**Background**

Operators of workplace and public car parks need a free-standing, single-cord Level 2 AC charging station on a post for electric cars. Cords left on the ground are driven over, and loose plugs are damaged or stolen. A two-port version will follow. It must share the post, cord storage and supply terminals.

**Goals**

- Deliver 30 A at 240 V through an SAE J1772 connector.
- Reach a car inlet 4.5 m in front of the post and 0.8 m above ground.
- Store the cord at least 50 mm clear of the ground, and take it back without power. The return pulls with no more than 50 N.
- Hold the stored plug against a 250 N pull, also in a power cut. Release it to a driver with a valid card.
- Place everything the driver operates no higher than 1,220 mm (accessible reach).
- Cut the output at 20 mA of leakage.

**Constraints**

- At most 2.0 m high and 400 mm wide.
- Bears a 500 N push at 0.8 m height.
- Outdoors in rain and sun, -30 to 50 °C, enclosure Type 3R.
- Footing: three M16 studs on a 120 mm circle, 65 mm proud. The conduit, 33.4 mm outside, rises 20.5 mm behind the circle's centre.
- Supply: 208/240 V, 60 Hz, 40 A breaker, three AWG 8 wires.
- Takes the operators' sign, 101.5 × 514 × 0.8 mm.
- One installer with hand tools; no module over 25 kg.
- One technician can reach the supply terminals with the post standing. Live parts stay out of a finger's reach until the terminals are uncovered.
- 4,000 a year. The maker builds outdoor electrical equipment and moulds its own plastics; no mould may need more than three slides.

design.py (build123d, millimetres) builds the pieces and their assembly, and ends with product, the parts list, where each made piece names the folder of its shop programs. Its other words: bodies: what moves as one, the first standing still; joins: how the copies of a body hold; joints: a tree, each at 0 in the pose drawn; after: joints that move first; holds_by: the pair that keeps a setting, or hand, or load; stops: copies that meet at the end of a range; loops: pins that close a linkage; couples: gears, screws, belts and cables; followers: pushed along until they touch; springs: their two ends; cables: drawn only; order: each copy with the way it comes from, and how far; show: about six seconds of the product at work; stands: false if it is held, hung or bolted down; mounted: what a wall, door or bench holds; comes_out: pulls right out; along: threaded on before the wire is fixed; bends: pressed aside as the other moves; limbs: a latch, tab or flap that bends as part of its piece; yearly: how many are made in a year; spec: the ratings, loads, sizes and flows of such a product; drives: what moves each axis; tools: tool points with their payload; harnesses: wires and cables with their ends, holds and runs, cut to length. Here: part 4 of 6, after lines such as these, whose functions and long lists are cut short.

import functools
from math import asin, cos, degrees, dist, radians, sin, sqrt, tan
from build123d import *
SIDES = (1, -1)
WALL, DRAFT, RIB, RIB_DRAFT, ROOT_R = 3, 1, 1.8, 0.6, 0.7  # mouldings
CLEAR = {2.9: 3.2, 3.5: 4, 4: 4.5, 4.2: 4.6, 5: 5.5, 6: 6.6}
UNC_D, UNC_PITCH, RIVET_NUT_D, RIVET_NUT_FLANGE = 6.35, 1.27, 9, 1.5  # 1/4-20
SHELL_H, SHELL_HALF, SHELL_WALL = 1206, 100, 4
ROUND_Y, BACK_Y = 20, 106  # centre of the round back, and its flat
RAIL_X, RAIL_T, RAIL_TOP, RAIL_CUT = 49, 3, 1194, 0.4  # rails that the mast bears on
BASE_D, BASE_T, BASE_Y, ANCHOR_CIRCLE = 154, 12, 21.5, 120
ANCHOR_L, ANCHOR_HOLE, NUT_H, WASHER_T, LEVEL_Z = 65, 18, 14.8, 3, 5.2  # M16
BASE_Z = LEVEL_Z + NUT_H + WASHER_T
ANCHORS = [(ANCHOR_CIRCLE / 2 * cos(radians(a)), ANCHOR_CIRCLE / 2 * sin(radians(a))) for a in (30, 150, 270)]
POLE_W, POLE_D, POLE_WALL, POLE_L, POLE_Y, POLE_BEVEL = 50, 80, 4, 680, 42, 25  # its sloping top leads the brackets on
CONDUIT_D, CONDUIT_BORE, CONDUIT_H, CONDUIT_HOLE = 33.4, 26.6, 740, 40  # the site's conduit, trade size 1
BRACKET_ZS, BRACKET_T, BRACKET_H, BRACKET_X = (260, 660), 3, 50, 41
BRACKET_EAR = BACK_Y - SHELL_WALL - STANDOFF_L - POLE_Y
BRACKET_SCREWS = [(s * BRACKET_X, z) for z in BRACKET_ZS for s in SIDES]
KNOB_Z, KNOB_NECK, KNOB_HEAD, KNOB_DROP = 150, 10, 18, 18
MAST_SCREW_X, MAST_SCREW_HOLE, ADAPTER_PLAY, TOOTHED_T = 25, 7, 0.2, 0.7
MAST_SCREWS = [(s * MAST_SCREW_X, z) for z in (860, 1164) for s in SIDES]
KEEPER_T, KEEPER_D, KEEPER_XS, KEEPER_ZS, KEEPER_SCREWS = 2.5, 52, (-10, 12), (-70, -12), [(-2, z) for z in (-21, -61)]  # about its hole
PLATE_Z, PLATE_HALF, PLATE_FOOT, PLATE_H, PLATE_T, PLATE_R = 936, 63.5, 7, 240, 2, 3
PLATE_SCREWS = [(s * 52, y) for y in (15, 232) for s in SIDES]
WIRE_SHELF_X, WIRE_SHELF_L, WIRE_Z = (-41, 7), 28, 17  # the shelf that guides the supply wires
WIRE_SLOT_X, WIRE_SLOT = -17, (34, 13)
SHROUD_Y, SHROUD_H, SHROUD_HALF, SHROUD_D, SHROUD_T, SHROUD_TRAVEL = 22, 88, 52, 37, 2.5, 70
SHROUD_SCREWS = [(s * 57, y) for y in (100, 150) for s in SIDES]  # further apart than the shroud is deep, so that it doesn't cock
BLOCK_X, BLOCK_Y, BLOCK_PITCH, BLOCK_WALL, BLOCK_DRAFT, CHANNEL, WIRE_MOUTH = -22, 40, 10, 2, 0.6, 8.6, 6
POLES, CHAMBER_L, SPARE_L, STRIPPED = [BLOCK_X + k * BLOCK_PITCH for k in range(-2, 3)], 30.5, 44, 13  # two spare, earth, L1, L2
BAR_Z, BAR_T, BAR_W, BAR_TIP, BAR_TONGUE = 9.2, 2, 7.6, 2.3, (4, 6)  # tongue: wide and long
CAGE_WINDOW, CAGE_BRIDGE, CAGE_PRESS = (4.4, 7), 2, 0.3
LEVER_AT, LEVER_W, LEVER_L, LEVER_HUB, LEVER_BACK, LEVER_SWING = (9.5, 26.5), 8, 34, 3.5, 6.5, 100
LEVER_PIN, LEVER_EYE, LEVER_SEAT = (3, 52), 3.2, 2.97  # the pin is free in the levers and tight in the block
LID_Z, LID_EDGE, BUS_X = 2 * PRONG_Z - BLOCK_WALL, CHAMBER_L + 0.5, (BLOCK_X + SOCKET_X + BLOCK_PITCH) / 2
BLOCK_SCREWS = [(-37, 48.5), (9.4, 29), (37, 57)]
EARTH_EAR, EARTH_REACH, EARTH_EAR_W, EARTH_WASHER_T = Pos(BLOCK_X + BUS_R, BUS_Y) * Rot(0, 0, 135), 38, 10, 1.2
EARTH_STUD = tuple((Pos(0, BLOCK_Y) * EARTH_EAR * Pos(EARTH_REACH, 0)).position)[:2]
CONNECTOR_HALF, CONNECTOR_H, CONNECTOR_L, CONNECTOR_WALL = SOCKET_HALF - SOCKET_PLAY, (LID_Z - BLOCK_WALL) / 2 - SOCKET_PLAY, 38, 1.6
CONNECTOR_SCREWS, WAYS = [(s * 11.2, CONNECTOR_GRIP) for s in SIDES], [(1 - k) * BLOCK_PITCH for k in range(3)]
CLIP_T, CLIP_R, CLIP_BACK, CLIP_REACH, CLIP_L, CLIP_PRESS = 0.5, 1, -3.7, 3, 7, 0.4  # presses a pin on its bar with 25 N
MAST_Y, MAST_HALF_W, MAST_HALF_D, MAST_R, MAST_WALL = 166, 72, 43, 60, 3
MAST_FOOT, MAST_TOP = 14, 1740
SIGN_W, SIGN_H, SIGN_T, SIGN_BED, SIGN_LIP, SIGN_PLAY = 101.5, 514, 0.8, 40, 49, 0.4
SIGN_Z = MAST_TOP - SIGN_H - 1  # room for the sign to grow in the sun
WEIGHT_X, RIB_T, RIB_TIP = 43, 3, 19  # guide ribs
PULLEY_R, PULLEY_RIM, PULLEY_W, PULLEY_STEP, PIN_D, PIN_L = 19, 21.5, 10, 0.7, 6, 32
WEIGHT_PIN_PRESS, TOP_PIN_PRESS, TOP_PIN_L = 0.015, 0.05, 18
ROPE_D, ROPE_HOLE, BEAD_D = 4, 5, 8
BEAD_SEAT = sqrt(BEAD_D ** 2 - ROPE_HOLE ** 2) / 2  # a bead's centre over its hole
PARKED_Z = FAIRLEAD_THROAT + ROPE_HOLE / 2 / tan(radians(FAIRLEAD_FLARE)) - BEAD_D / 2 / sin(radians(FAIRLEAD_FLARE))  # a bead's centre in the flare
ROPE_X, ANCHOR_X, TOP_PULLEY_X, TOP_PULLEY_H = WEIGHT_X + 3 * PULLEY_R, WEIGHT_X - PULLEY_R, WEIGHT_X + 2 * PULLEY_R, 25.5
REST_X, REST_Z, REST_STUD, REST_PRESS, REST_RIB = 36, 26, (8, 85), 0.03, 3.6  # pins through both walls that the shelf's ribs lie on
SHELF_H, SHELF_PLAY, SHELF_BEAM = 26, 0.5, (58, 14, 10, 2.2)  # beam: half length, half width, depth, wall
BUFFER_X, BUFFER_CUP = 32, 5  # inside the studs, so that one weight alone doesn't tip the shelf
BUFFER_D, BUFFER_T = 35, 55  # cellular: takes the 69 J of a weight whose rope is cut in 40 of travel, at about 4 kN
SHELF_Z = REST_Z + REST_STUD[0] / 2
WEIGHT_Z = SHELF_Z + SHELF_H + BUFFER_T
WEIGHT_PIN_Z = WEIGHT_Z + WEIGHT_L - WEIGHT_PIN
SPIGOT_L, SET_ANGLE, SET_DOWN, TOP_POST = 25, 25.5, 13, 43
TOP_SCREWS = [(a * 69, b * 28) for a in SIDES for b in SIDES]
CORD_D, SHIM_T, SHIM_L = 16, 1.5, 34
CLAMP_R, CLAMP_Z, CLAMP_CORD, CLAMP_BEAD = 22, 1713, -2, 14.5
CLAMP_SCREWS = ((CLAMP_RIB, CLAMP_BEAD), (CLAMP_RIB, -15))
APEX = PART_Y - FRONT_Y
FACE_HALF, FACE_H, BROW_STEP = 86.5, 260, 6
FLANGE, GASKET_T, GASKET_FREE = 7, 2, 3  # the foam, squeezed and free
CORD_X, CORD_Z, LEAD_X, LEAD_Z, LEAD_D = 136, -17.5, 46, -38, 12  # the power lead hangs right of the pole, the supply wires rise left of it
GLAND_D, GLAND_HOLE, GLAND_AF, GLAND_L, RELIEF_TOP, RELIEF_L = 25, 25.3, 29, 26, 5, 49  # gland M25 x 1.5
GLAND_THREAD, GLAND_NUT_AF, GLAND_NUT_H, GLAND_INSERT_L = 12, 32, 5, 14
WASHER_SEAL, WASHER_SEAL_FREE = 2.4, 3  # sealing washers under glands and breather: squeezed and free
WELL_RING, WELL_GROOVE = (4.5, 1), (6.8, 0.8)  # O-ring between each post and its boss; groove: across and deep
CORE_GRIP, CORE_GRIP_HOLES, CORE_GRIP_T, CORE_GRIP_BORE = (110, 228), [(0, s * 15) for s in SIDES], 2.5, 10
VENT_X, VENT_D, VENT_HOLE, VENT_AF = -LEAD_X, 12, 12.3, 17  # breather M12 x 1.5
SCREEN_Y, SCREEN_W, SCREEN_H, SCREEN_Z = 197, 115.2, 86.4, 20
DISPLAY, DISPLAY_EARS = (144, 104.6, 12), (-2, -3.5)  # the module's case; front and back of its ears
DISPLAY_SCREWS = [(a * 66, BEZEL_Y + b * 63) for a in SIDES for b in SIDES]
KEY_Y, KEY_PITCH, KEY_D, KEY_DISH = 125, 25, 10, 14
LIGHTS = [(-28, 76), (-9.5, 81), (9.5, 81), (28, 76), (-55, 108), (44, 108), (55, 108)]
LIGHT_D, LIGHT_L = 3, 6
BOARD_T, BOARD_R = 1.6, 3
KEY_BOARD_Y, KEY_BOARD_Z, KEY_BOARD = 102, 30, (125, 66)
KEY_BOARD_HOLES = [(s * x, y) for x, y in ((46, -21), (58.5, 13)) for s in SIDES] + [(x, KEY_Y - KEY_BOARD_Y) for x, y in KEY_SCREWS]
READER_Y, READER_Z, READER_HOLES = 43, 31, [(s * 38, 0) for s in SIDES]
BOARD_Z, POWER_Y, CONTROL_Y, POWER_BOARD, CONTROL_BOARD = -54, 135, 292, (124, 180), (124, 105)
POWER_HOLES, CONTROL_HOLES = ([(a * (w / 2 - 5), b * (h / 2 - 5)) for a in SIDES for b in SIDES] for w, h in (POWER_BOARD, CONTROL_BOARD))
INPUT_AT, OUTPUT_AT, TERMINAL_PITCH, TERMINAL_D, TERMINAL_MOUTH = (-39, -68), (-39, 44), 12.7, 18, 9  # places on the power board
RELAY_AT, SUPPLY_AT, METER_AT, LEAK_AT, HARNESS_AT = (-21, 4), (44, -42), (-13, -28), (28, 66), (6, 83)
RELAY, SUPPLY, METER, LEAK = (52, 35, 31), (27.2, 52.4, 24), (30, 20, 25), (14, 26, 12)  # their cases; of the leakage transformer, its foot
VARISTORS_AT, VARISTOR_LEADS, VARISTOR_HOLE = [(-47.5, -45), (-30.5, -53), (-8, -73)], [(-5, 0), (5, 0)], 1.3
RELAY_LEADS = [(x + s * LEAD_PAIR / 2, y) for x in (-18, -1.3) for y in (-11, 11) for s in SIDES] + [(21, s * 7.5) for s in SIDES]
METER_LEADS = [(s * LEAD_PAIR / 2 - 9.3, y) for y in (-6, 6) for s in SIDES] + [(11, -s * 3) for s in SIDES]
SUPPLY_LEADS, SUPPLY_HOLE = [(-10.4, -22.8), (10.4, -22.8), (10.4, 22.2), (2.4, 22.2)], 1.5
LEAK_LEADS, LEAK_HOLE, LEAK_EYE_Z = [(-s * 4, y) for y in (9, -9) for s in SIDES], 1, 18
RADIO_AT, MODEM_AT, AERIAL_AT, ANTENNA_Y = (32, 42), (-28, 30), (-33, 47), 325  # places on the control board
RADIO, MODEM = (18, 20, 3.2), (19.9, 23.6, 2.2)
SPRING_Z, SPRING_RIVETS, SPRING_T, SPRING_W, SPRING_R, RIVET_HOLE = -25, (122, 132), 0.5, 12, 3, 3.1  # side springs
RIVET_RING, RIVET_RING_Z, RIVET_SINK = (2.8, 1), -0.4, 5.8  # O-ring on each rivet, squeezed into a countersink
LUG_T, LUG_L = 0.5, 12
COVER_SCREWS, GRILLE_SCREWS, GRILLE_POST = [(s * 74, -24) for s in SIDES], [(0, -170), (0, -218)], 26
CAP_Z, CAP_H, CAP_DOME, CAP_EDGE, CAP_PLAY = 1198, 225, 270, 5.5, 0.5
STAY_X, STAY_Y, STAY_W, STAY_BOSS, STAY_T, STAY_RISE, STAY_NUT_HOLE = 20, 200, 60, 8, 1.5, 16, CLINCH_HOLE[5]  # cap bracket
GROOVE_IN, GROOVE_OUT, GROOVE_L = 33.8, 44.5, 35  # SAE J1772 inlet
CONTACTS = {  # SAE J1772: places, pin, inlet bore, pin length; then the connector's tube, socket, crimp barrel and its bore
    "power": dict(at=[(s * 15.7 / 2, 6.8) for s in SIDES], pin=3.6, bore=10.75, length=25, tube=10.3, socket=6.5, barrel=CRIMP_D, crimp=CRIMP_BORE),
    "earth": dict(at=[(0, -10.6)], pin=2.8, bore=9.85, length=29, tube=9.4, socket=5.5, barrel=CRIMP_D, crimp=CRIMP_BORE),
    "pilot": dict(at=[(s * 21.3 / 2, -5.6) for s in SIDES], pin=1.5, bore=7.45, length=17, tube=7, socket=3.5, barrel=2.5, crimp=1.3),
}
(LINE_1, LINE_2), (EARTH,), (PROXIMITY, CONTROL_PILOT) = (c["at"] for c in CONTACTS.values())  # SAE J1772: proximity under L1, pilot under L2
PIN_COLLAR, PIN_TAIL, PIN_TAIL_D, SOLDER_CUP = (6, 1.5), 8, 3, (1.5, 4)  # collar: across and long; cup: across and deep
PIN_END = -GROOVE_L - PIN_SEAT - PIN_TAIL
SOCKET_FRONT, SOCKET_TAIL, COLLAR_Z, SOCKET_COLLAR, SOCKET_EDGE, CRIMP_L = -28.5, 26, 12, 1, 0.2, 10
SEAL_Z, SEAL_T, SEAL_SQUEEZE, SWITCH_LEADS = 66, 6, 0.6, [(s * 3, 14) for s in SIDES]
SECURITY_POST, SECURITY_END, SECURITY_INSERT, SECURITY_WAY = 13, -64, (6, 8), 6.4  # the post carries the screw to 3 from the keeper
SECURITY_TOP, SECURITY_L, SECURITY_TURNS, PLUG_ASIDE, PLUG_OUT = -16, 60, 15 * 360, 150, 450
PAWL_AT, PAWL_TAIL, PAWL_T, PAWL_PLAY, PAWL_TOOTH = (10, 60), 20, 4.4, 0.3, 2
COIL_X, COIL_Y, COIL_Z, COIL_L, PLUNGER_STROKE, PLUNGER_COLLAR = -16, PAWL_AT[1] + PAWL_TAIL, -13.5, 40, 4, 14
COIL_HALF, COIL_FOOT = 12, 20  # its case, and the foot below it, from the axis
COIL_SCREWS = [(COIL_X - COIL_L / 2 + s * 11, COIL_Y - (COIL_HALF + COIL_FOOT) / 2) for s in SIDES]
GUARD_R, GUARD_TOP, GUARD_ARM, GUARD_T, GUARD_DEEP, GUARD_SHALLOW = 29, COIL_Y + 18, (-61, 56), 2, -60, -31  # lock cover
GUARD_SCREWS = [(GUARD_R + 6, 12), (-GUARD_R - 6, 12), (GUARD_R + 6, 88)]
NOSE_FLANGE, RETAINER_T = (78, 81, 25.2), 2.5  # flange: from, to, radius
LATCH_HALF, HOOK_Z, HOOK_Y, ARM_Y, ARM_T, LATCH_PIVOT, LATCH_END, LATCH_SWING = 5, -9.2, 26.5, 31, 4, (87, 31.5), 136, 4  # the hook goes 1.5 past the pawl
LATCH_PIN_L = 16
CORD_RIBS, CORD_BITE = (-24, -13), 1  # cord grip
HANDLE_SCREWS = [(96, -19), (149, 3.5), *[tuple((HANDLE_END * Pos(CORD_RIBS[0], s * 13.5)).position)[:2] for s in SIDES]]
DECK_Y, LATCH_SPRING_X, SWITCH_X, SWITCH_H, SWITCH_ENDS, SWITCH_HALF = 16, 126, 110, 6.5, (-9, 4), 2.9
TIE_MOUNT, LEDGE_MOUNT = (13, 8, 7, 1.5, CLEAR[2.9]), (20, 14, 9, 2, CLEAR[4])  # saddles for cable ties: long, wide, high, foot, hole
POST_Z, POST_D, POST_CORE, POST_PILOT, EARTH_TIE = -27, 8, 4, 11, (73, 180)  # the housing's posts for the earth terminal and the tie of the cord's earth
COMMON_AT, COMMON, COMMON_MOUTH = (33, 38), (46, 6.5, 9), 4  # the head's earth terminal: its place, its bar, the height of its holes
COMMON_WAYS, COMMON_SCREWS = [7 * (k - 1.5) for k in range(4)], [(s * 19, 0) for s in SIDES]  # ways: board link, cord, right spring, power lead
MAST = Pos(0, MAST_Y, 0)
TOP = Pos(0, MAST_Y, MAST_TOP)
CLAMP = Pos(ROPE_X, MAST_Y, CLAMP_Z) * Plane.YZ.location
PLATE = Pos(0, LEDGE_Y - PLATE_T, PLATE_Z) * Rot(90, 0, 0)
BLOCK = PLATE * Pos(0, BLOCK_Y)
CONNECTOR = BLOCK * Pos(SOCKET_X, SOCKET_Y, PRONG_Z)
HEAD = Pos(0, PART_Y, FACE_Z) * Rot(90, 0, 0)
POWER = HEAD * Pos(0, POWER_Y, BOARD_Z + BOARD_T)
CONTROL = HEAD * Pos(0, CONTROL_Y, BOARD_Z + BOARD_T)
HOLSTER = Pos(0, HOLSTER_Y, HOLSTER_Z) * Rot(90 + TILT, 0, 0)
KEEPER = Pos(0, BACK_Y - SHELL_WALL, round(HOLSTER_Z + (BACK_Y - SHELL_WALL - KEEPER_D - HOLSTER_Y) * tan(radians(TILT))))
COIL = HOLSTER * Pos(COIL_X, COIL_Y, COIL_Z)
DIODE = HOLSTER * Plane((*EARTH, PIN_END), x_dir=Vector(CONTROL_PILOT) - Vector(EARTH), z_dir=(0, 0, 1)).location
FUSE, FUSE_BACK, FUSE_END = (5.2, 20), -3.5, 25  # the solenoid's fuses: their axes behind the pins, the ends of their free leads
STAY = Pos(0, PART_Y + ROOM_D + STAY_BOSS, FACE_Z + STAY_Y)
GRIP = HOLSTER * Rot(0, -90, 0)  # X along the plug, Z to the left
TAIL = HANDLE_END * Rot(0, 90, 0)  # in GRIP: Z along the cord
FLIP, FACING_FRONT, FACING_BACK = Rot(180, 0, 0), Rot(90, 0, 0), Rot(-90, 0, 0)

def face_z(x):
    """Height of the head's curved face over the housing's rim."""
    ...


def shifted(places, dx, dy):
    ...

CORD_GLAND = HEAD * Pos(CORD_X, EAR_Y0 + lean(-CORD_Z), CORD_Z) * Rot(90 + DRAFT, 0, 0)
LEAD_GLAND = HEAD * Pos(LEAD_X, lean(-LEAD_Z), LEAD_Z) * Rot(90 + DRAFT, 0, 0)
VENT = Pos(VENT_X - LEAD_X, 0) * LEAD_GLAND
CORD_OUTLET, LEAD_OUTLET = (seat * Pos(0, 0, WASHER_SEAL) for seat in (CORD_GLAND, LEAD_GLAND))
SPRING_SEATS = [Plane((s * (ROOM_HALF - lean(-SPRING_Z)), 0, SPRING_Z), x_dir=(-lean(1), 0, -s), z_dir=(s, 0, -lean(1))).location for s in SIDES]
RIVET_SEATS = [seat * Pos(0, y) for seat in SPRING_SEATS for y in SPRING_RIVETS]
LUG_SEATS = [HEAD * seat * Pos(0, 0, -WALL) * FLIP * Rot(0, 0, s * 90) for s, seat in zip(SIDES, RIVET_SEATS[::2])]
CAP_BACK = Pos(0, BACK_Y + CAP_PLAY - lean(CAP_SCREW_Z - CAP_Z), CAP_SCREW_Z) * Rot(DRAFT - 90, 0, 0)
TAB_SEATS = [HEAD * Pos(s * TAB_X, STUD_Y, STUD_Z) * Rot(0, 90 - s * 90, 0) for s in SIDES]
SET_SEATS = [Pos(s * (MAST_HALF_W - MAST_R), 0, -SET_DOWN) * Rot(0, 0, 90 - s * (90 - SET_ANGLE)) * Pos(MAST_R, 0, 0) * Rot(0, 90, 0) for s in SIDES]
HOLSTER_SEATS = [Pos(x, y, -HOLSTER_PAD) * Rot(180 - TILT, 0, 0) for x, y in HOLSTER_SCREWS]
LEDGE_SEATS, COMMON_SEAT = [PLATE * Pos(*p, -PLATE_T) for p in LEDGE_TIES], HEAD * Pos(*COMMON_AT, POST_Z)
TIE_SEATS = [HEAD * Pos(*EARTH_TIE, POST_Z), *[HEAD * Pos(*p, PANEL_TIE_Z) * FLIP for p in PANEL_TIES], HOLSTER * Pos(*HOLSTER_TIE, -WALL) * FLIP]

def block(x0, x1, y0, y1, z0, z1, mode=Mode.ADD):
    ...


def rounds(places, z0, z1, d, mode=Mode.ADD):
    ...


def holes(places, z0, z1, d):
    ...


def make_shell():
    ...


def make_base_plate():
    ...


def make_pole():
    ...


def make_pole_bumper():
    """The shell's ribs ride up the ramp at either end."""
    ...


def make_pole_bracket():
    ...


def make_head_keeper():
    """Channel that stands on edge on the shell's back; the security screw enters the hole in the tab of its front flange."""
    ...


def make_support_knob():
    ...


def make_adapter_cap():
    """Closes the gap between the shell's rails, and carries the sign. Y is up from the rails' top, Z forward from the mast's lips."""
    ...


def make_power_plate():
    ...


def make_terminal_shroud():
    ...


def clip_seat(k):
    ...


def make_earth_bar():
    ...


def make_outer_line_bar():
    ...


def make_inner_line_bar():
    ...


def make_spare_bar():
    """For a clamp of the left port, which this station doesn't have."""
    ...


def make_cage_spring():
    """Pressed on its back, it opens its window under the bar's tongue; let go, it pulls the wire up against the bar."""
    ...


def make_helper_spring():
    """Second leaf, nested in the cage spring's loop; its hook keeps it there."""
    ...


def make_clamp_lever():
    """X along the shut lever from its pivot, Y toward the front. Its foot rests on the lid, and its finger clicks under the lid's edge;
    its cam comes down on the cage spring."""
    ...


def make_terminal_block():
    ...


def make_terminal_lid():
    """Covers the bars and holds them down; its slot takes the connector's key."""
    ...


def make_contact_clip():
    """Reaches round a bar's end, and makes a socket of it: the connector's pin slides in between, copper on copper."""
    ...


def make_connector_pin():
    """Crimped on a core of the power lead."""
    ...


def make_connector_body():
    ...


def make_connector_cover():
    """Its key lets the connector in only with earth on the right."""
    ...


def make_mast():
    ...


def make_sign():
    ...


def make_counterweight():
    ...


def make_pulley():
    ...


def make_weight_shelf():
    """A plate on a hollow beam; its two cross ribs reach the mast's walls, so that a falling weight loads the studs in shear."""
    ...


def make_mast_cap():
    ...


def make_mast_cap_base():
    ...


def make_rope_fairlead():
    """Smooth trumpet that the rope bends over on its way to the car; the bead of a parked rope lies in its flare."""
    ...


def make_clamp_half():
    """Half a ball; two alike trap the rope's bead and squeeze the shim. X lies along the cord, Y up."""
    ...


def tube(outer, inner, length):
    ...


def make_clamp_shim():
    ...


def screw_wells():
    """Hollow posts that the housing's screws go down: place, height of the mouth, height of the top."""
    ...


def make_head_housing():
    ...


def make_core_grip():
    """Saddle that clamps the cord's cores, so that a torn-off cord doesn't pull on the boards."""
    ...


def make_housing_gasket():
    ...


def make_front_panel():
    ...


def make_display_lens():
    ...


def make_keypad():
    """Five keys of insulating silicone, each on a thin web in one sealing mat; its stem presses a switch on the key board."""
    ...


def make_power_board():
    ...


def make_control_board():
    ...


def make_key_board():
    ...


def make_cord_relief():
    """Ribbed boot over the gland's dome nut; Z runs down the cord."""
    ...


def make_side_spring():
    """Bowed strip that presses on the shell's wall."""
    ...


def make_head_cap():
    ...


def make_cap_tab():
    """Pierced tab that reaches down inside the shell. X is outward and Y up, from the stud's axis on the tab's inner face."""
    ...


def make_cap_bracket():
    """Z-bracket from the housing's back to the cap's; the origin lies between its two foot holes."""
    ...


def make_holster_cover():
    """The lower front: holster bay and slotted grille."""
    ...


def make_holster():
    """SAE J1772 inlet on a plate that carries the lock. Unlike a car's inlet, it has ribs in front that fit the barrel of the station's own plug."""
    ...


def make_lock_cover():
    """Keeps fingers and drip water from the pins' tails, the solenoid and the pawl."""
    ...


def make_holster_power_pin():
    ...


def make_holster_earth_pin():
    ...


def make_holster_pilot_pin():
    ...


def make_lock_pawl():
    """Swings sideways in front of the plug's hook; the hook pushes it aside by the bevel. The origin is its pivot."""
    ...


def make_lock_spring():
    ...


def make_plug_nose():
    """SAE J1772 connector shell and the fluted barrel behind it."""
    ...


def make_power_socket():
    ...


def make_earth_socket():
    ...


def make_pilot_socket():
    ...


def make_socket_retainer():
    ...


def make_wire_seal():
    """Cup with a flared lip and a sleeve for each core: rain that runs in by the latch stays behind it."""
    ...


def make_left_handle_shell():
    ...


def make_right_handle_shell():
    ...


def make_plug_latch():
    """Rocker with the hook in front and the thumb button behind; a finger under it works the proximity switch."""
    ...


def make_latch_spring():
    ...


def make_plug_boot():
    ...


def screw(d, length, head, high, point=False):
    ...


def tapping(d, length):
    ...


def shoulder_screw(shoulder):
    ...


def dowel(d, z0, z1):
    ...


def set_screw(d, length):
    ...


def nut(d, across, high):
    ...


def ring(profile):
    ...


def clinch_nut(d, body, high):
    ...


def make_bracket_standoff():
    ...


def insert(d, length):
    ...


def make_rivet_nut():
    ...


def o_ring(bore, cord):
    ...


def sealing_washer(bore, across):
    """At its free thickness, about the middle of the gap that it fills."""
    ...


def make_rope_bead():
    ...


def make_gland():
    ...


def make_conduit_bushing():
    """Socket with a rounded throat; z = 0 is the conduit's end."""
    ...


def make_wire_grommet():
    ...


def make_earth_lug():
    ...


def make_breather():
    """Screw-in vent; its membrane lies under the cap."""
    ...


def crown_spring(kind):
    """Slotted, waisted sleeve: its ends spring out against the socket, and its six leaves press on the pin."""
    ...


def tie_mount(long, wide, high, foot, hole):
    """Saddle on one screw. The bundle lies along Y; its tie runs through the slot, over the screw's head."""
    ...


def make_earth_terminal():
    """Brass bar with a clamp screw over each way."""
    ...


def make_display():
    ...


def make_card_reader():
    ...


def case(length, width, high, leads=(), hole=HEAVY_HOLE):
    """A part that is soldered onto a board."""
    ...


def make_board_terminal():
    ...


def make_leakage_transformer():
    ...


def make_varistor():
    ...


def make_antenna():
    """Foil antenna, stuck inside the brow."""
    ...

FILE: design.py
def make_solenoid_case():
    """X along the plunger, from the face that it leaves."""
    foot = -WALL - COIL_Z
    with BuildPart() as solenoid:
        block(-COIL_L, 0, -COIL_HALF, COIL_HALF, -foot, foot)
        block(-COIL_L, 0, -COIL_FOOT, 0, foot - 1.5, foot)
        holes([Rot(0, 90, 0)], -16 - PLUNGER_STROKE, 0, 6.2)
        holes(shifted(COIL_SCREWS, -COIL_X, -COIL_Y), 0, foot, CLEAR[2.9])
    return solenoid.part


def make_solenoid_plunger():
    pin = PAWL_AT[0] - COIL_X
    with BuildPart() as plunger:
        rounds([Rot(0, 90, 0)], -16, pin + 4, 6)
        add(Rot(0, 90, 0) * Pos(0, 0, PLUNGER_COLLAR) * tube(7, 5, 0.75), mode=Mode.SUBTRACT)
        holes([(pin, 0)], -3, 3, 3)
    return plunger.part


def make_pilot_diode():
    """Its leads are bent into two solder cups, and lie against their walls; the origin is the mouth of the earth pin's."""
    span, (cup, deep), wire, back = dist(EARTH, CONTROL_PILOT), SOLDER_CUP, 0.8, -3.5
    left, right = (wire - cup) / 2, span + (cup - wire) / 2
    with BuildPart() as diode:
        with BuildLine(Plane.XZ) as leads:
            FilletPolyline((left, deep - 1), (left, back), (right, back), (right, deep - 1), radius=1.5)
        with BuildSketch(Plane((left, 0, deep - 1))):
            Circle(wire / 2)
        sweep(path=leads.line)
        rounds([Pos(span / 2, 0, back) * Rot(0, 90, 0)], -2.6, 2.6, 2.7)
    return diode.part


def make_solenoid_fuse():
    """One lead is bent into the power pin's solder cup, whose mouth is the origin; the solenoid's wire is soldered to the other."""
    (cup, deep), wire = SOLDER_CUP, 0.6
    start = ((cup - wire) / 2, deep - 1)
    with BuildPart() as fuse:
        with BuildLine(Plane.YZ) as leads:
            FilletPolyline(start, (start[0], FUSE_BACK), (FUSE_END, FUSE_BACK), radius=1.5)
        with BuildSketch(Plane((0, *start))):
            Circle(wire / 2)
        sweep(path=leads.line)
        rounds([Pos(0, 0, FUSE_BACK) * FACING_BACK], 2.5, 2.5 + FUSE[1], FUSE[0])
    return fuse.part


def make_switch_case():
    with BuildPart() as switch:
        block(*SWITCH_ENDS, 0, SWITCH_H, -SWITCH_HALF, SWITCH_HALF)
        holes([FACING_BACK], 1.5, SWITCH_H, 2.3)
    return switch.part


if __name__ == "__main__":
    # Made pieces with several copies
    bumper, bracket = make_pole_bumper(), make_pole_bracket()
    spare_bar, cage_spring, helper_spring, lever = make_spare_bar(), make_cage_spring(), make_helper_spring(), make_clamp_lever()
    clip, connector_pin = make_contact_clip(), make_connector_pin()

    weight, pulley, fairlead, clamp_half = make_counterweight(), make_pulley(), make_rope_fairlead(), make_clamp_half()
    side_spring, cap_tab = make_side_spring(), make_cap_tab()
    power_pin, pilot_pin, power_socket, pilot_socket = make_holster_power_pin(), make_holster_pilot_pin(), make_power_socket(), make_pilot_socket()

    # Fasteners
    anchor, anchor_nut, anchor_washer = dowel(16, -ANCHOR_L, 0), nut(16, 24, NUT_H), tube(30, 17, WASHER_T)
    standoff, bracket_screw, toothed = make_bracket_standoff(), screw(6, 20, 10.5, 3.3), tube(11, 6.4, TOOTHED_T)
    block_nut, earth_washer = clinch_nut(4, 7.9, 2), tube(10, 5.3, EARTH_WASHER_T)
    cap_nut, cap_screw, keeper_screw = clinch_nut(5, 8.7, 2), screw(5, 8, 9.5, 2.75), screw(5, 10, 9.5, 2.75)
    rivet_nut, mast_screw, top_set_screw = make_rivet_nut(), screw(UNC_D, 31.75, 11.1, 3.4), set_screw(5, 6)
    plate_screw, block_screw, shroud_screw = screw(4, 8, 8, 3.1), screw(4, 30, 8, 3.1), shoulder_screw(SHROUD_T + 0.3)
    board_screw, small_screw, connector_screw = tapping(2.9, 8), tapping(2.9, 9.5), tapping(2.9, 19)
    stay_screw, medium_screw, housing_screw = tapping(3.5, 9.5), tapping(3.5, 13), tapping(4.2, 13)
    pulley_pin, cap_pin, rest_stud = dowel(PIN_D, 0, PIN_L), dowel(PIN_D, 0, TOP_PIN_L), dowel(REST_STUD[0], 0, REST_STUD[1])
    rivet, rivet_washer = ring([(0, 1.8), (1.7, 1.2), (2.6, 0), (1.5, 0), (1.5, -4), (2.6, -4), (1.7, -5.2), (0, -5.8)]), tube(7, 3.2, LUG_T)

    # Other bought parts
    buffer, bead, light_pipe = dowel(BUFFER_D, 0, BUFFER_T), make_rope_bead(), dowel(LIGHT_D, -LIGHT_L, 0)
    gland, gland_nut, board_terminal, varistor = make_gland(), nut(GLAND_D, GLAND_NUT_AF, GLAND_NUT_H), make_board_terminal(), make_varistor()
    gland_seal, rivet_seal, well_seal = sealing_washer(GLAND_D, GLAND_AF), o_ring(*RIVET_RING), o_ring(*WELL_RING)
    lug, fuse, power_crown, pilot_crown = make_earth_lug(), make_solenoid_fuse(), crown_spring("power"), crown_spring("pilot")
    small_mount, ledge_mount = tie_mount(*TIE_MOUNT), tie_mount(*LEDGE_MOUNT)

    TURNS = (Rot(0, 0, 0), Rot(0, 0, 180))
    assembly = Compound(children=[
        Pos(0, 0, 0) * make_shell(),  # Shell-1
        *[Pos(x, BASE_Y + y, ANCHOR_L) * anchor for x, y in ANCHORS],  # Anchor bolt
        *[Pos(x, BASE_Y + y, z) * anchor_nut for z in (LEVEL_Z, BASE_Z + BASE_T + WASHER_T) for x, y in ANCHORS],  # Anchor nut
        *[Pos(x, BASE_Y + y, z) * anchor_washer for z in (BASE_Z - WASHER_T, BASE_Z + BASE_T) for x, y in ANCHORS],  # Anchor washer
        Pos(0, POLE_Y) * tube(CONDUIT_D, CONDUIT_BORE, CONDUIT_H),  # Conduit-1
        Pos(0, POLE_Y, CONDUIT_H) * make_conduit_bushing(),  # Conduit bushing-1
        Pos(0, BASE_Y, BASE_Z) * make_base_plate(),  # Base plate-1
        Pos(0, POLE_Y, BASE_Z + BASE_T) * make_pole(),  # Pole-1
        *[Pos(0, POLE_Y + POLE_D / 2, z) * FACING_BACK * bumper for z in BRACKET_ZS],  # Pole bumper
        *[Pos(0, POLE_Y, z) * bracket for z in BRACKET_ZS],  # Pole bracket
        *[Pos(x, POLE_Y + BRACKET_EAR, z) * FACING_BACK * standoff for x, z in BRACKET_SCREWS],  # Bracket standoff
        *[Pos(x, BACK_Y, z) * FACING_BACK * toothed for x, z in BRACKET_SCREWS],  # Toothed washer
        *[Pos(x, BACK_Y + TOOTHED_T, z) * FACING_BACK * bracket_screw for x, z in BRACKET_SCREWS],  # Bracket screw
        Pos(0, BACK_Y, KNOB_Z) * FACING_BACK * rivet_nut,  # Rivet nut-1
        Pos(0, BACK_Y + RIVET_NUT_FLANGE, KNOB_Z) * FACING_BACK * make_support_knob(),  # Support knob-1
        Pos(0, MAST_Y - MAST_HALF_D, RAIL_TOP) * FACING_FRONT * make_adapter_cap(),  # Adapter cap-1
        KEEPER * make_head_keeper(),  # Head keeper-1
        *[KEEPER * Pos(x, -KEEPER_T, z) * FACING_FRONT * cap_nut for x, z in KEEPER_SCREWS],  # Keeper nut
        *[KEEPER * Pos(x, SHELL_WALL, z) * FACING_BACK * keeper_screw for x, z in KEEPER_SCREWS],  # Keeper screw
        PLATE * make_power_plate(),  # Power plate-1
        *[BLOCK * Pos(*p, -PLATE_T) * FLIP * block_nut for p in BLOCK_SCREWS],  # Block nut
        *[PLATE * Pos(*p) * plate_screw for p in PLATE_SCREWS],  # Plate screw
        PLATE * Pos(WIRE_SLOT_X, 0, WIRE_Z) * FACING_BACK * make_wire_grommet(),  # Wire grommet-1
        BLOCK * make_terminal_block(),  # Terminal block-1
        *[BLOCK * Pos(x, 0, BAR_Z) * spare_bar for x in POLES[:2]],  # Spare bar
        BLOCK * Pos(0, 0, BAR_Z) * make_earth_bar(),  # Earth bar-1
        BLOCK * Pos(0, 0, BAR_Z) * make_outer_line_bar(),  # Outer line bar-1
        BLOCK * Pos(0, 0, BAR_Z) * make_inner_line_bar(),  # Inner line bar-1
        *[BLOCK * Pos(x, 0, BAR_Z + BAR_T - CAGE_PRESS / 2) * cage_spring for x in POLES],  # Cage spring
        *[BLOCK * Pos(x, 0, BAR_Z + BAR_T - CAGE_PRESS / 2) * helper_spring for x in POLES],  # Helper spring
        *[BLOCK * Pos(*clip_seat(k), BAR_Z - CLIP_T + CLIP_PRESS / 2) * Rot(0, 0, 90) * clip for k in range(3)],  # Contact clip
        *[BLOCK * Pos(x, *LEVER_AT) * Plane.YZ.location * lever for x in POLES],  # Clamp lever
        BLOCK * Pos(BLOCK_X - LEVER_PIN[1] / 2, *LEVER_AT) * Rot(0, 90, 0) * dowel(LEVER_PIN[0], 0, LEVER_PIN[1]),  # Lever pin-1
        BLOCK * make_terminal_lid(),  # Terminal lid-1
        *[BLOCK * Pos(*p, LID_Z + BLOCK_WALL) * block_screw for p in BLOCK_SCREWS],  # Block screw
        PLATE * Pos(*EARTH_STUD, -PLATE_T) * dowel(5, 0, 25),  # Earth stud-1
        PLATE * Pos(*EARTH_STUD, EARTH_WASHER_T) * tube(EARTH_EAR_W, 5.3, BAR_Z - EARTH_WASHER_T),  # Earth spacer-1
        *[PLATE * Pos(*EARTH_STUD, z) * earth_washer for z in (BAR_Z + BAR_T, 0)],  # Earth washer
        PLATE * Pos(*EARTH_STUD, BAR_Z + BAR_T + EARTH_WASHER_T) * nut(5, 8, 4.7),  # Earth nut-1
        CONNECTOR * Rot(0, 180, 0) * make_connector_body(),  # Connector body-1
        *[CONNECTOR * Pos(x, 0) * FACING_BACK * connector_pin for x in WAYS],  # Connector pin
        CONNECTOR * make_connector_cover(),  # Connector cover-1
        *[CONNECTOR * Pos(*p, CONNECTOR_H) * connector_screw for p in CONNECTOR_SCREWS],  # Connector screw
        PLATE * make_terminal_shroud(),  # Terminal shroud-1
        *[PLATE * Pos(*p) * shroud_screw for p in SHROUD_SCREWS],  # Shroud screw
        *[seat * ledge_mount for seat in LEDGE_SEATS],  # Ledge mount
        *[seat * Pos(0, 0, LEDGE_MOUNT[3]) * plate_screw for seat in LEDGE_SEATS],  # Ledge mount screw

        MAST * Pos(0, 0, MAST_FOOT) * make_mast(),  # Mast-1
        *[Pos(x, BACK_Y - SHELL_WALL, z) * FACING_FRONT * toothed for x, z in MAST_SCREWS],  # Toothed washer
        *[Pos(x, BACK_Y - SHELL_WALL - TOOTHED_T, z) * FACING_FRONT * mast_screw for x, z in MAST_SCREWS],  # Mast screw
        MAST * Pos(0, -SIGN_BED, SIGN_Z + SIGN_H / 2) * FACING_FRONT * make_sign(),  # Sign-1
        *[MAST * Pos(s * REST_X, -SIGN_BED, REST_Z) * FACING_BACK * rest_stud for s in SIDES],  # Shelf stud
        MAST * Pos(0, 0, SHELF_Z) * make_weight_shelf(),  # Weight shelf-1
        *[MAST * Pos(s * BUFFER_X, 0, SHELF_Z + SHELF_H) * buffer for s in SIDES],  # Weight buffer
        *[MAST * turn * Pos(0, 0, WEIGHT_Z) * weight for turn in TURNS],  # Counterweight
        *[MAST * Pos(s * WEIGHT_X, 0, WEIGHT_PIN_Z) * FACING_FRONT * pulley for s in SIDES],  # Pulley
        *[TOP * Pos(s * TOP_PULLEY_X, 0, TOP_PULLEY_H) * FACING_FRONT * pulley for s in SIDES],  # Pulley
        *[MAST * Pos(s * WEIGHT_X, PIN_L / 2, WEIGHT_PIN_Z) * FACING_FRONT * pulley_pin for s in SIDES],  # Weight pin
        *[TOP * Pos(s * TOP_PULLEY_X, TOP_PIN_L / 2, TOP_PULLEY_H) * FACING_FRONT * cap_pin for s in SIDES],  # Cap pin
        TOP * make_mast_cap_base(),  # Mast cap base-1
        *[TOP * Pos(s * ROPE_X, 0) * fairlead for s in SIDES],  # Rope fairlead
        TOP * make_mast_cap(),  # Mast cap-1
        *[TOP * Pos(*p, TOP_POST - WALL) * FLIP * medium_screw for p in TOP_SCREWS],  # Mast cap screw
        *[TOP * seat * top_set_screw for seat in SET_SEATS],  # Mast set screw
        CLAMP * Pos(0, CLAMP_BEAD) * bead,  # Rope bead-1
        TOP * Pos(-ROPE_X, 0, PARKED_Z) * bead,  # Rope bead-2
        *[TOP * Pos(x, 0, WALL + BEAD_SEAT) * bead for x in (ANCHOR_X, -ANCHOR_X, 0)],  # Rope bead
        MAST * Pos(0, 0, SHELF_Z + SHELF_H - WALL - BEAD_SEAT) * bead,  # Rope bead-6
        *[CLAMP * Rot(0, a, 0) * clamp_half for a in (0, 180)],  # Clamp half
        CLAMP * Pos(-SHIM_L / 2, CLAMP_CORD) * Rot(0, 90, 0) * make_clamp_shim(),  # Clamp shim-1
        *[CLAMP * Rot(0, a, 0) * Pos(*p, WALL) * small_screw for a in (0, 180) for p in CLAMP_SCREWS],  # Clamp screw

        HEAD * make_head_housing(),  # Head housing-1
        HEAD * Pos(0, 0, (GASKET_T - GASKET_FREE) / 2) * make_housing_gasket(),  # Housing gasket-1
        *[HEAD * Pos(*p, top - WELL_GROOVE[1] / 2) * well_seal for p, mouth, top in screw_wells() if p not in GRILLE_SCREWS],  # Screw seal
        HEAD * make_front_panel(),  # Front panel-1
        *[HEAD * Pos(*p, top - WALL) * FLIP * housing_screw for p, mouth, top in screw_wells() if p not in GRILLE_SCREWS],  # Housing screw
        HEAD * Pos(0, SCREEN_Y, SCREEN_Z) * make_display_lens(),  # Display lens-1
        HEAD * Pos(0, SCREEN_Y, SCREEN_Z) * make_display(),  # Display-1
        *[HEAD * Pos(*p, SCREEN_Z + DISPLAY_EARS[1]) * FLIP * small_screw for p in DISPLAY_SCREWS],  # Display screw
        HEAD * Pos(0, KEY_Y, KEY_BOARD_Z) * make_keypad(),  # Keypad-1
        *[HEAD * Pos(x, y, face_z(x)) * light_pipe for x, y in LIGHTS],  # Light pipe
        HEAD * Pos(0, KEY_BOARD_Y, KEY_BOARD_Z - BOARD_T) * make_key_board(),  # Key board-1
        HEAD * Pos(0, READER_Y, READER_Z) * make_card_reader(),  # Card reader-1
        *[HEAD * Pos(x, KEY_BOARD_Y + y, KEY_BOARD_Z - BOARD_T) * FLIP * board_screw for x, y in KEY_BOARD_HOLES],  # Panel screw
        *[HEAD * Pos(x, READER_Y + y, READER_Z - BOARD_T) * FLIP * board_screw for x, y in READER_HOLES],  # Panel screw
        HEAD * Pos(0, ANTENNA_Y) * make_antenna(),  # Antenna-1
        POWER * Pos(0, 0, -BOARD_T) * make_power_board(),  # Power board-1
        CONTROL * Pos(0, 0, -BOARD_T) * make_control_board(),  # Control board-1
        *[on * Pos(*p) * small_screw for on, places in ((POWER, POWER_HOLES), (CONTROL, CONTROL_HOLES)) for p in places],  # Board screw
        *[POWER * Pos(*p) * turn * board_terminal for p, turn in zip((INPUT_AT, OUTPUT_AT), TURNS)],  # Board terminal
        POWER * Pos(*RELAY_AT) * case(*RELAY, RELAY_LEADS),  # Relay-1
        POWER * Pos(*SUPPLY_AT) * case(*SUPPLY, SUPPLY_LEADS, SUPPLY_HOLE),  # Supply module-1
        POWER * Pos(*METER_AT) * case(*METER, METER_LEADS),  # Metering transformer-1
        POWER * Pos(*LEAK_AT) * make_leakage_transformer(),  # Leakage transformer-1
        *[POWER * Pos(*p) * varistor for p in VARISTORS_AT],  # Varistor
        CONTROL * Pos(*RADIO_AT) * case(*RADIO),  # Radio module-1
        CONTROL * Pos(*MODEM_AT) * case(*MODEM),  # Cellular modem-1
        *[seat * gland_seal for seat in (CORD_GLAND, LEAD_GLAND)],  # Gland seal
        *[seat * gland for seat in (CORD_OUTLET, LEAD_OUTLET)],  # Cable gland
        *[seat * Pos(0, 0, -WALL - GLAND_NUT_H) * Rot(0, 0, 30) * gland_nut for seat in (CORD_GLAND, LEAD_GLAND)],  # Gland nut
        LEAD_OUTLET * Pos(0, 0, GLAND_L - GLAND_INSERT_L) * tube(CORD_D, LEAD_D, GLAND_INSERT_L),  # Gland insert-1
        CORD_OUTLET * Pos(0, 0, RELIEF_TOP) * make_cord_relief(),  # Cord relief-1
        HEAD * Pos(*CORE_GRIP, CORD_Z) * make_core_grip(),  # Core grip-1
        *[HEAD * Pos(*p, CORD_Z + CORE_GRIP_T) * small_screw for p in shifted(CORE_GRIP_HOLES, *CORE_GRIP)],  # Core grip screw
        COMMON_SEAT * make_earth_terminal(),  # Earth terminal-1
        *[COMMON_SEAT * Pos(*p, COMMON[2]) * connector_screw for p in COMMON_SCREWS],  # Earth terminal screw
        *[seat * small_mount for seat in TIE_SEATS],  # Tie mount
        *[seat * Pos(0, 0, TIE_MOUNT[3]) * small_screw for seat in TIE_SEATS],  # Tie mount screw
        VENT * sealing_washer(VENT_D, VENT_AF),  # Breather seal-1
        VENT * Pos(0, 0, WASHER_SEAL) * make_breather(),  # Breather-1
        VENT * Pos(0, 0, -WALL - 5) * nut(VENT_D, VENT_AF, 5),  # Breather nut-1
        *[HEAD * seat * side_spring for seat in SPRING_SEATS],  # Side spring
        *[HEAD * seat * Pos(0, 0, SPRING_T) * rivet for seat in RIVET_SEATS],  # Spring rivet
        *[HEAD * seat * Pos(0, 0, RIVET_RING_Z) * rivet_seal for seat in RIVET_SEATS],  # Rivet seal
        *[seat * lug for seat in LUG_SEATS],  # Earth lug
        *[HEAD * seat * Pos(0, 0, -WALL) * FLIP * rivet_washer for seat in RIVET_SEATS[1::2]],  # Rivet washer
        Pos(0, 0, CAP_Z) * make_head_cap(),  # Head cap-1
        *[seat * cap_tab for seat in TAB_SEATS],  # Cap tab
        STAY * make_cap_bracket(),  # Cap bracket-1
        *[STAY * Pos(s * STAY_X, STAY_T) * FACING_BACK * stay_screw for s in SIDES],  # Cap bracket screw
        *[CAP_BACK * Pos(s * STAY_X, 0, -STAY_T) * FLIP * cap_nut for s in SIDES],  # Cap nut
        *[CAP_BACK * Pos(s * STAY_X, 0, WALL) * cap_screw for s in SIDES],  # Cap screw

        HEAD * make_holster_cover(),  # Holster cover-1
        *[HEAD * Pos(*p, -WALL) * FLIP * housing_screw for p in COVER_SCREWS],  # Cover screw
        *[HEAD * Pos(*p, GRILLE_POST - WALL) * FLIP * housing_screw for p in GRILLE_SCREWS],  # Cover screw
        HOLSTER * make_holster(),  # Holster-1
        *[HOLSTER * seat * medium_screw for seat in HOLSTER_SEATS],  # Holster screw
        *[HOLSTER * Pos(*p, -GROOVE_L) * power_pin for p in CONTACTS["power"]["at"]],  # Holster power pin
        HOLSTER * Pos(*CONTACTS["earth"]["at"][0], -GROOVE_L) * make_holster_earth_pin(),  # Holster earth pin-1
        *[HOLSTER * Pos(*p, -GROOVE_L) * pilot_pin for p in CONTACTS["pilot"]["at"]],  # Holster pilot pin
        DIODE * make_pilot_diode(),  # Pilot diode-1
        *[HOLSTER * Pos(*p, PIN_END) * fuse for p in CONTACTS["power"]["at"]],  # Solenoid fuse
        HOLSTER * Pos(0, 0, SECURITY_END) * FLIP * insert(5, SECURITY_INSERT[1]),  # Security insert-1
        HOLSTER * Pos(0, 0, SECURITY_TOP) * set_screw(5, SECURITY_L),  # Security screw-1
        HOLSTER * dowel(7.5, -3.5, 0),  # Rubber plug-1
        HOLSTER * Pos(*PAWL_AT, -WALL) * FLIP * insert(3, 5),  # Pawl insert-1
        HOLSTER * Pos(*PAWL_AT, -WALL) * FLIP * shoulder_screw(PAWL_T + PAWL_PLAY),  # Pawl pivot-1
        HOLSTER * Pos(*PAWL_AT, -WALL - PAWL_T - PAWL_PLAY) * make_lock_pawl(),  # Lock pawl-1
        COIL * make_solenoid_case(),  # Solenoid case-1
        COIL * make_solenoid_plunger(),  # Solenoid plunger-1
        COIL * Rot(0, 90, 0) * Pos(0, 0, PLUNGER_COLLAR) * tube(11, 5, 0.7),  # Plunger clip-1
        HOLSTER * Pos(PAWL_AT[0], COIL_Y, COIL_Z - 2.5) * dowel(3, 0, 12),  # Plunger pin-1
        COIL * Rot(0, 90, 0) * make_lock_spring(),  # Lock spring-1
        *[HOLSTER * Pos(*p, -WALL - 1.5) * FLIP * small_screw for p in COIL_SCREWS],  # Solenoid screw
        HOLSTER * make_lock_cover(),  # Lock cover-1
        *[HOLSTER * Pos(*p, -WALL - GUARD_T) * FLIP * small_screw for p in GUARD_SCREWS],  # Lock cover screw

        HOLSTER * make_plug_nose(),  # Plug nose-1
        *[HOLSTER * Pos(*p) * power_socket for p in CONTACTS["power"]["at"]],  # Power socket
        HOLSTER * Pos(*CONTACTS["earth"]["at"][0]) * make_earth_socket(),  # Earth socket-1
        *[HOLSTER * Pos(*p) * pilot_socket for p in CONTACTS["pilot"]["at"]],  # Pilot socket
        *[HOLSTER * Pos(*p, SOCKET_FRONT) * power_crown for p in CONTACTS["power"]["at"]],  # Power crown spring
        HOLSTER * Pos(*CONTACTS["earth"]["at"][0], SOCKET_FRONT) * crown_spring("earth"),  # Earth crown spring-1
        *[HOLSTER * Pos(*p, SOCKET_FRONT) * pilot_crown for p in CONTACTS["pilot"]["at"]],  # Pilot crown spring
        HOLSTER * Pos(0, 0, COLLAR_Z) * make_socket_retainer(),  # Socket retainer-1
        HOLSTER * Pos(0, 0, COLLAR_Z + RETAINER_T) * small_screw,  # Retainer screw-1
        HOLSTER * Pos(0, 0, SEAL_Z) * make_wire_seal(),  # Wire seal-1
        GRIP * make_left_handle_shell(),  # Left handle shell-1
        GRIP * make_right_handle_shell(),  # Right handle shell-1
        *[GRIP * Pos(*p, -WALL) * FLIP * small_screw for p in HANDLE_SCREWS],  # Handle screw
        GRIP * make_plug_latch(),  # Plug latch-1
        GRIP * Pos(*LATCH_PIVOT, -LATCH_PIN_L / 2) * dowel(3, 0, LATCH_PIN_L),  # Latch pin-1
        GRIP * Pos(LATCH_SPRING_X, DECK_Y) * FACING_BACK * make_latch_spring(),  # Latch spring-1
        GRIP * Pos(SWITCH_X, DECK_Y) * make_switch_case(),  # Proximity switch-1
        GRIP * Pos(SWITCH_X, DECK_Y) * FACING_BACK * dowel(2.2, 3.5, SWITCH_H + 2.5),  # Proximity switch plunger-1
        GRIP * TAIL * make_plug_boot(),  # Plug boot-1
    ])

def at(frame, *point):
    return [round(v, 3) for v in (frame * Pos(*point)).position]


def way(frame, *vector):
    return [round(v, 5) for v in (frame * Pos(*vector)).position - frame.position]


def copies(name, last, first=1):
    return [f"{name}-{k}" for k in range(first, last + 1)]


def put(names, side=None, travel=40, **more):
    return {"put": [names] if isinstance(names, str) else names, **({"from": side, "travel": travel} if side else {}), **more}


def group(name, *steps):
    return {"group": name, "steps": list(steps)}


def made(name, material, finish, **more):
    return {name: {"folder": name.lower().replace(" ", "_"), "material": material, "finish": finish, **more}}


def stock(sizes, **more):
    return {name: {"bought": size, **more} for name, size in sizes.items()}


def unit(bought, material, finish, grams, *threads, **more):
    return {"bought": bought, "material": material, "finish": finish, "grams": grams, **({"threads": list(threads)} if threads else {}), **more}


def thread(male, d, pitch, z0, z1):
    return {"male": male, "d": d, "pitch": pitch, "from": [0, 0, z0], "to": [0, 0, z1]}


def via(body, frame, point, heading):
    return [body, at(frame, *point), way(frame, *Vector(heading).normalized())]


def cable(d, colour, *through):
    return {"d": d, "finish": f"{colour} rubber", "through": list(through)}


UP, DOWN, FRONT, BACK, RIGHT, LEFT = [0, 0, 1], [0, 0, -1], [0, -1, 0], [0, 1, 0], [1, 0, 0], [-1, 0, 0]
OUT, IN, SITE = way(HOLSTER, 0, 0, 1), way(HOLSTER, 0, 0, -1), Pos(0, 0, 0)
BLACK, CHARCOAL, GREY = "#232325 plastic", "#3a3b3b plastic", "#4a4b4d plastic"
SOLENOID = "pull solenoid 240 V 40 W at 10% duty, 20 N over 4 mm, potted coil with rectifier and self-resetting thermal cut-out 90 C"
MICROSWITCH = "sealed microswitch 12 V with 150 and 330 ohm resistors"
SMALL_SCREW = "TAPPING 2.9x9.5"
RETRACTORS = (("right", 1, 1, "clamp"), ("left", -1, 2, "parked bead"))
BARS = [*copies("Spare bar", 2), "Earth bar-1", "Outer line bar-1", "Inner line bar-1"]
POWER_PARTS = [*copies("Board terminal", 2), "Relay-1", "Supply module-1", "Metering transformer-1", "Leakage transformer-1", *copies("Varistor", 3)]
HOLSTER_PINS = [*copies("Holster power pin", 2), "Holster earth pin-1", *copies("Holster pilot pin", 2)]
CROWNS = [(f"{kind.title()} crown spring-{k}", f"{kind.title()} socket-{k}", f"Holster {kind} pin-{k}") for kind, c in CONTACTS.items()
          for k in range(1, len(c["at"]) + 1)]
ROPE_TURN = degrees(1 / PULLEY_R)
NORTH, SOUTH, BOARD_TOP = (0, 1, 0), (0, -1, 0), BOARD_Z + BOARD_T


def round_about(body, frame, r, start=0, end=180):
    """An arc about the frame's Z; its angles count from +X."""
    return [via(body, frame * Rot(0, 0, a), (r, 0, 0), NORTH) for a in range(start, end + 1, 45)]


def rope(side, s, end):
    """From its bead on the cap's floor, under the weight's pulley, over the cap's pulley and out to its bead."""
    low = round_about(f"{side} weight", MAST * Plane((s * WEIGHT_X, 0, WEIGHT_PIN_Z), x_dir=(-s, 0, 0), z_dir=(0, -s, 0)).location, PULLEY_R)
    high = round_about("frame", TOP * Plane((s * TOP_PULLEY_X, 0, TOP_PULLEY_H), x_dir=(-s, 0, 0), z_dir=(0, s, 0)).location, PULLEY_R)
    return cable(ROPE_D, "black", via("frame", TOP, (s * ANCHOR_X, 0, WALL + BEAD_SEAT), DOWN), *low, *high, *end)


def paid_out(length):
    return {"right rope": length, "right cap pulley": round(length * ROPE_TURN), "right weight pulley": round(length * ROPE_TURN / 2)}


# Wiring

def on(copy, by, frame, point, out, row=None, **more):
    """An end on a copy; its place and ways are given in the frame."""
    return {"on": copy, "by": by, "at": at(frame, *point), "out": way(frame, *out), **({"row": way(frame, *row)} if row else {}), **more}


def crimped(contact, seat, frame, point, out, by="bullet", **more):
    """A core in the crimp barrel of a round contact or a lug."""
    return on(seat, by, frame, point, out, drawn=contact, **more)


def header(name, ref, **more):
    return {"board": f"{name} board-1", "ref": ref, **more}


def hold(frame, point, along, **how):
    return {"at": at(frame, *point), "along": way(frame, *Vector(along).normalized()), **how}


def tied(k, d):
    """A bundle, d across, on one of the head's tie mounts."""
    return hold(TIE_SEATS[k - 1], (0, 0, TIE_MOUNT[2] + d / 2), NORTH, tie=f"Tie mount-{k}")


def clamped(k, *poles):
    """Neighbouring clamps of the power board's input (1) or output terminal (2); pole 0 is earth, 1 and 2 are the lines."""
    place, side = ((INPUT_AT, -1), (OUTPUT_AT, 1))[k - 1]
    mouth = ((sum(poles) / len(poles) - 1) * TERMINAL_PITCH, side * TERMINAL_D / 2, TERMINAL_MOUTH)
    return on(f"Board terminal-{k}", "ferrule", POWER * Pos(*place), mouth, (0, side, 0), RIGHT, pitch=TERMINAL_PITCH)


def earthed(k, side):
    """One way of the head's earth terminal, entered from above (1) or below (-1)."""
    return on("Earth terminal-1", "ferrule", COMMON_SEAT, (COMMON_WAYS[k], side * COMMON[1] / 2, COMMON_MOUTH), (0, side, 0))


def led(frame, *points):
    return [at(frame, *point) for point in points]


def dressed(*stations, **more):
    return {"via": list(stations), "dressed": True, **more}


def pin_to_pin(start, end, *pins):
    return [[net, f"{start}.{k}", f"{end}.{k}", f"AWG26 {colour}", amps] for k, (net, colour, amps) in enumerate(pins, 1)]


AMPS, COIL_AMPS, SIGNAL = 30, 0.17, 0.01
MAINS = (("PE", "green-yellow", 0), ("L1", "black", AMPS), ("L2", "red", AMPS))  # in the order of the poles
OUTPUT = (("PE", "green-yellow", 0), ("L1_OUT", "black", AMPS), ("L2_OUT", "red", AMPS))
POWER_CONTACT, PILOT_CONTACT = {"amps": 32, "mm2": 6}, {"amps": 2, "mm2": 0.75}  # the turned contacts and their barrels
SUPPLY_BUNDLE, PANEL_BUNDLE, COIL_BUNDLE = 11.3, 4.8, 5.2  # across
JACKET_END, JACKET_IN = CORD_RIBS[0] - 8, -GLAND_THREAD - 2  # where a jacket ends: in the plug's handle, and past a gland
MOUTH_Z, EYE_Z, EYE_Y, COMMON_Z = BOARD_TOP + TERMINAL_MOUTH, BOARD_TOP + LEAK_EYE_Z, POWER_Y + LEAK_AT[1], POST_Z + COMMON_MOUTH
PLUG_CORES = {"l1": ("Power socket-1", LINE_1), "l2": ("Power socket-2", LINE_2), "pe": ("Earth socket-1", EARTH), "cp": ("Pilot socket-2", CONTROL_PILOT)}
BROW = HEAD * Pos(0, ANTENNA_Y, APEX - BROW_STEP - WALL)  # its inner face, in front of the antenna
HEAD_OPEN, PANEL_OPEN = "Earth terminal screw-1", "Tie mount screw-3"  # the steps after which housing and front panel are wired

# The installer's wires, stripped 13 for the lever clamps
supply_wires = {
    "name": "Supply wires", "after": "Mast screw-1",
    "ends": {"site": {"by": "open", "at": [0, POLE_Y, 5], "out": UP},
             **{net: on(bar, "spring", BLOCK, (x, 0, BAR_Z - BAR_T), SOUTH) for (net, colour, amps), bar, x in zip(MAINS, BARS[2:], POLES[2:])}},
    "holds": {"tie": hold(LEDGE_SEATS[1], (0, 0, LEDGE_MOUNT[2] + SUPPLY_BUNDLE / 2), NORTH, tie="Ledge mount-2"),
              "fan": hold(PLATE, (WIRE_SLOT_X - 3, -30, WIRE_Z), (0.2, 1, 0))},
    "runs": [{"via": ["site", 850, *led(SITE, (0, POLE_Y, CONDUIT_H - 40), (-4, POLE_Y + 2, CONDUIT_H), (-27, 59, 783)), "tie"], "in": "Conduit-1"},
             ["tie", 86, "fan"],
             *[["fan", length, at(PLATE, WIRE_SLOT_X - 0.8 * x, 0, WIRE_Z), net] for (net, colour, amps), x, length in zip(MAINS, WAYS, (72, 72, 75))]],
    "wires": [[net, f"site.{k}", f"{net}.1", f"AWG8 600 V {colour}", amps] for k, (net, colour, amps) in enumerate(MAINS, 1)],
}
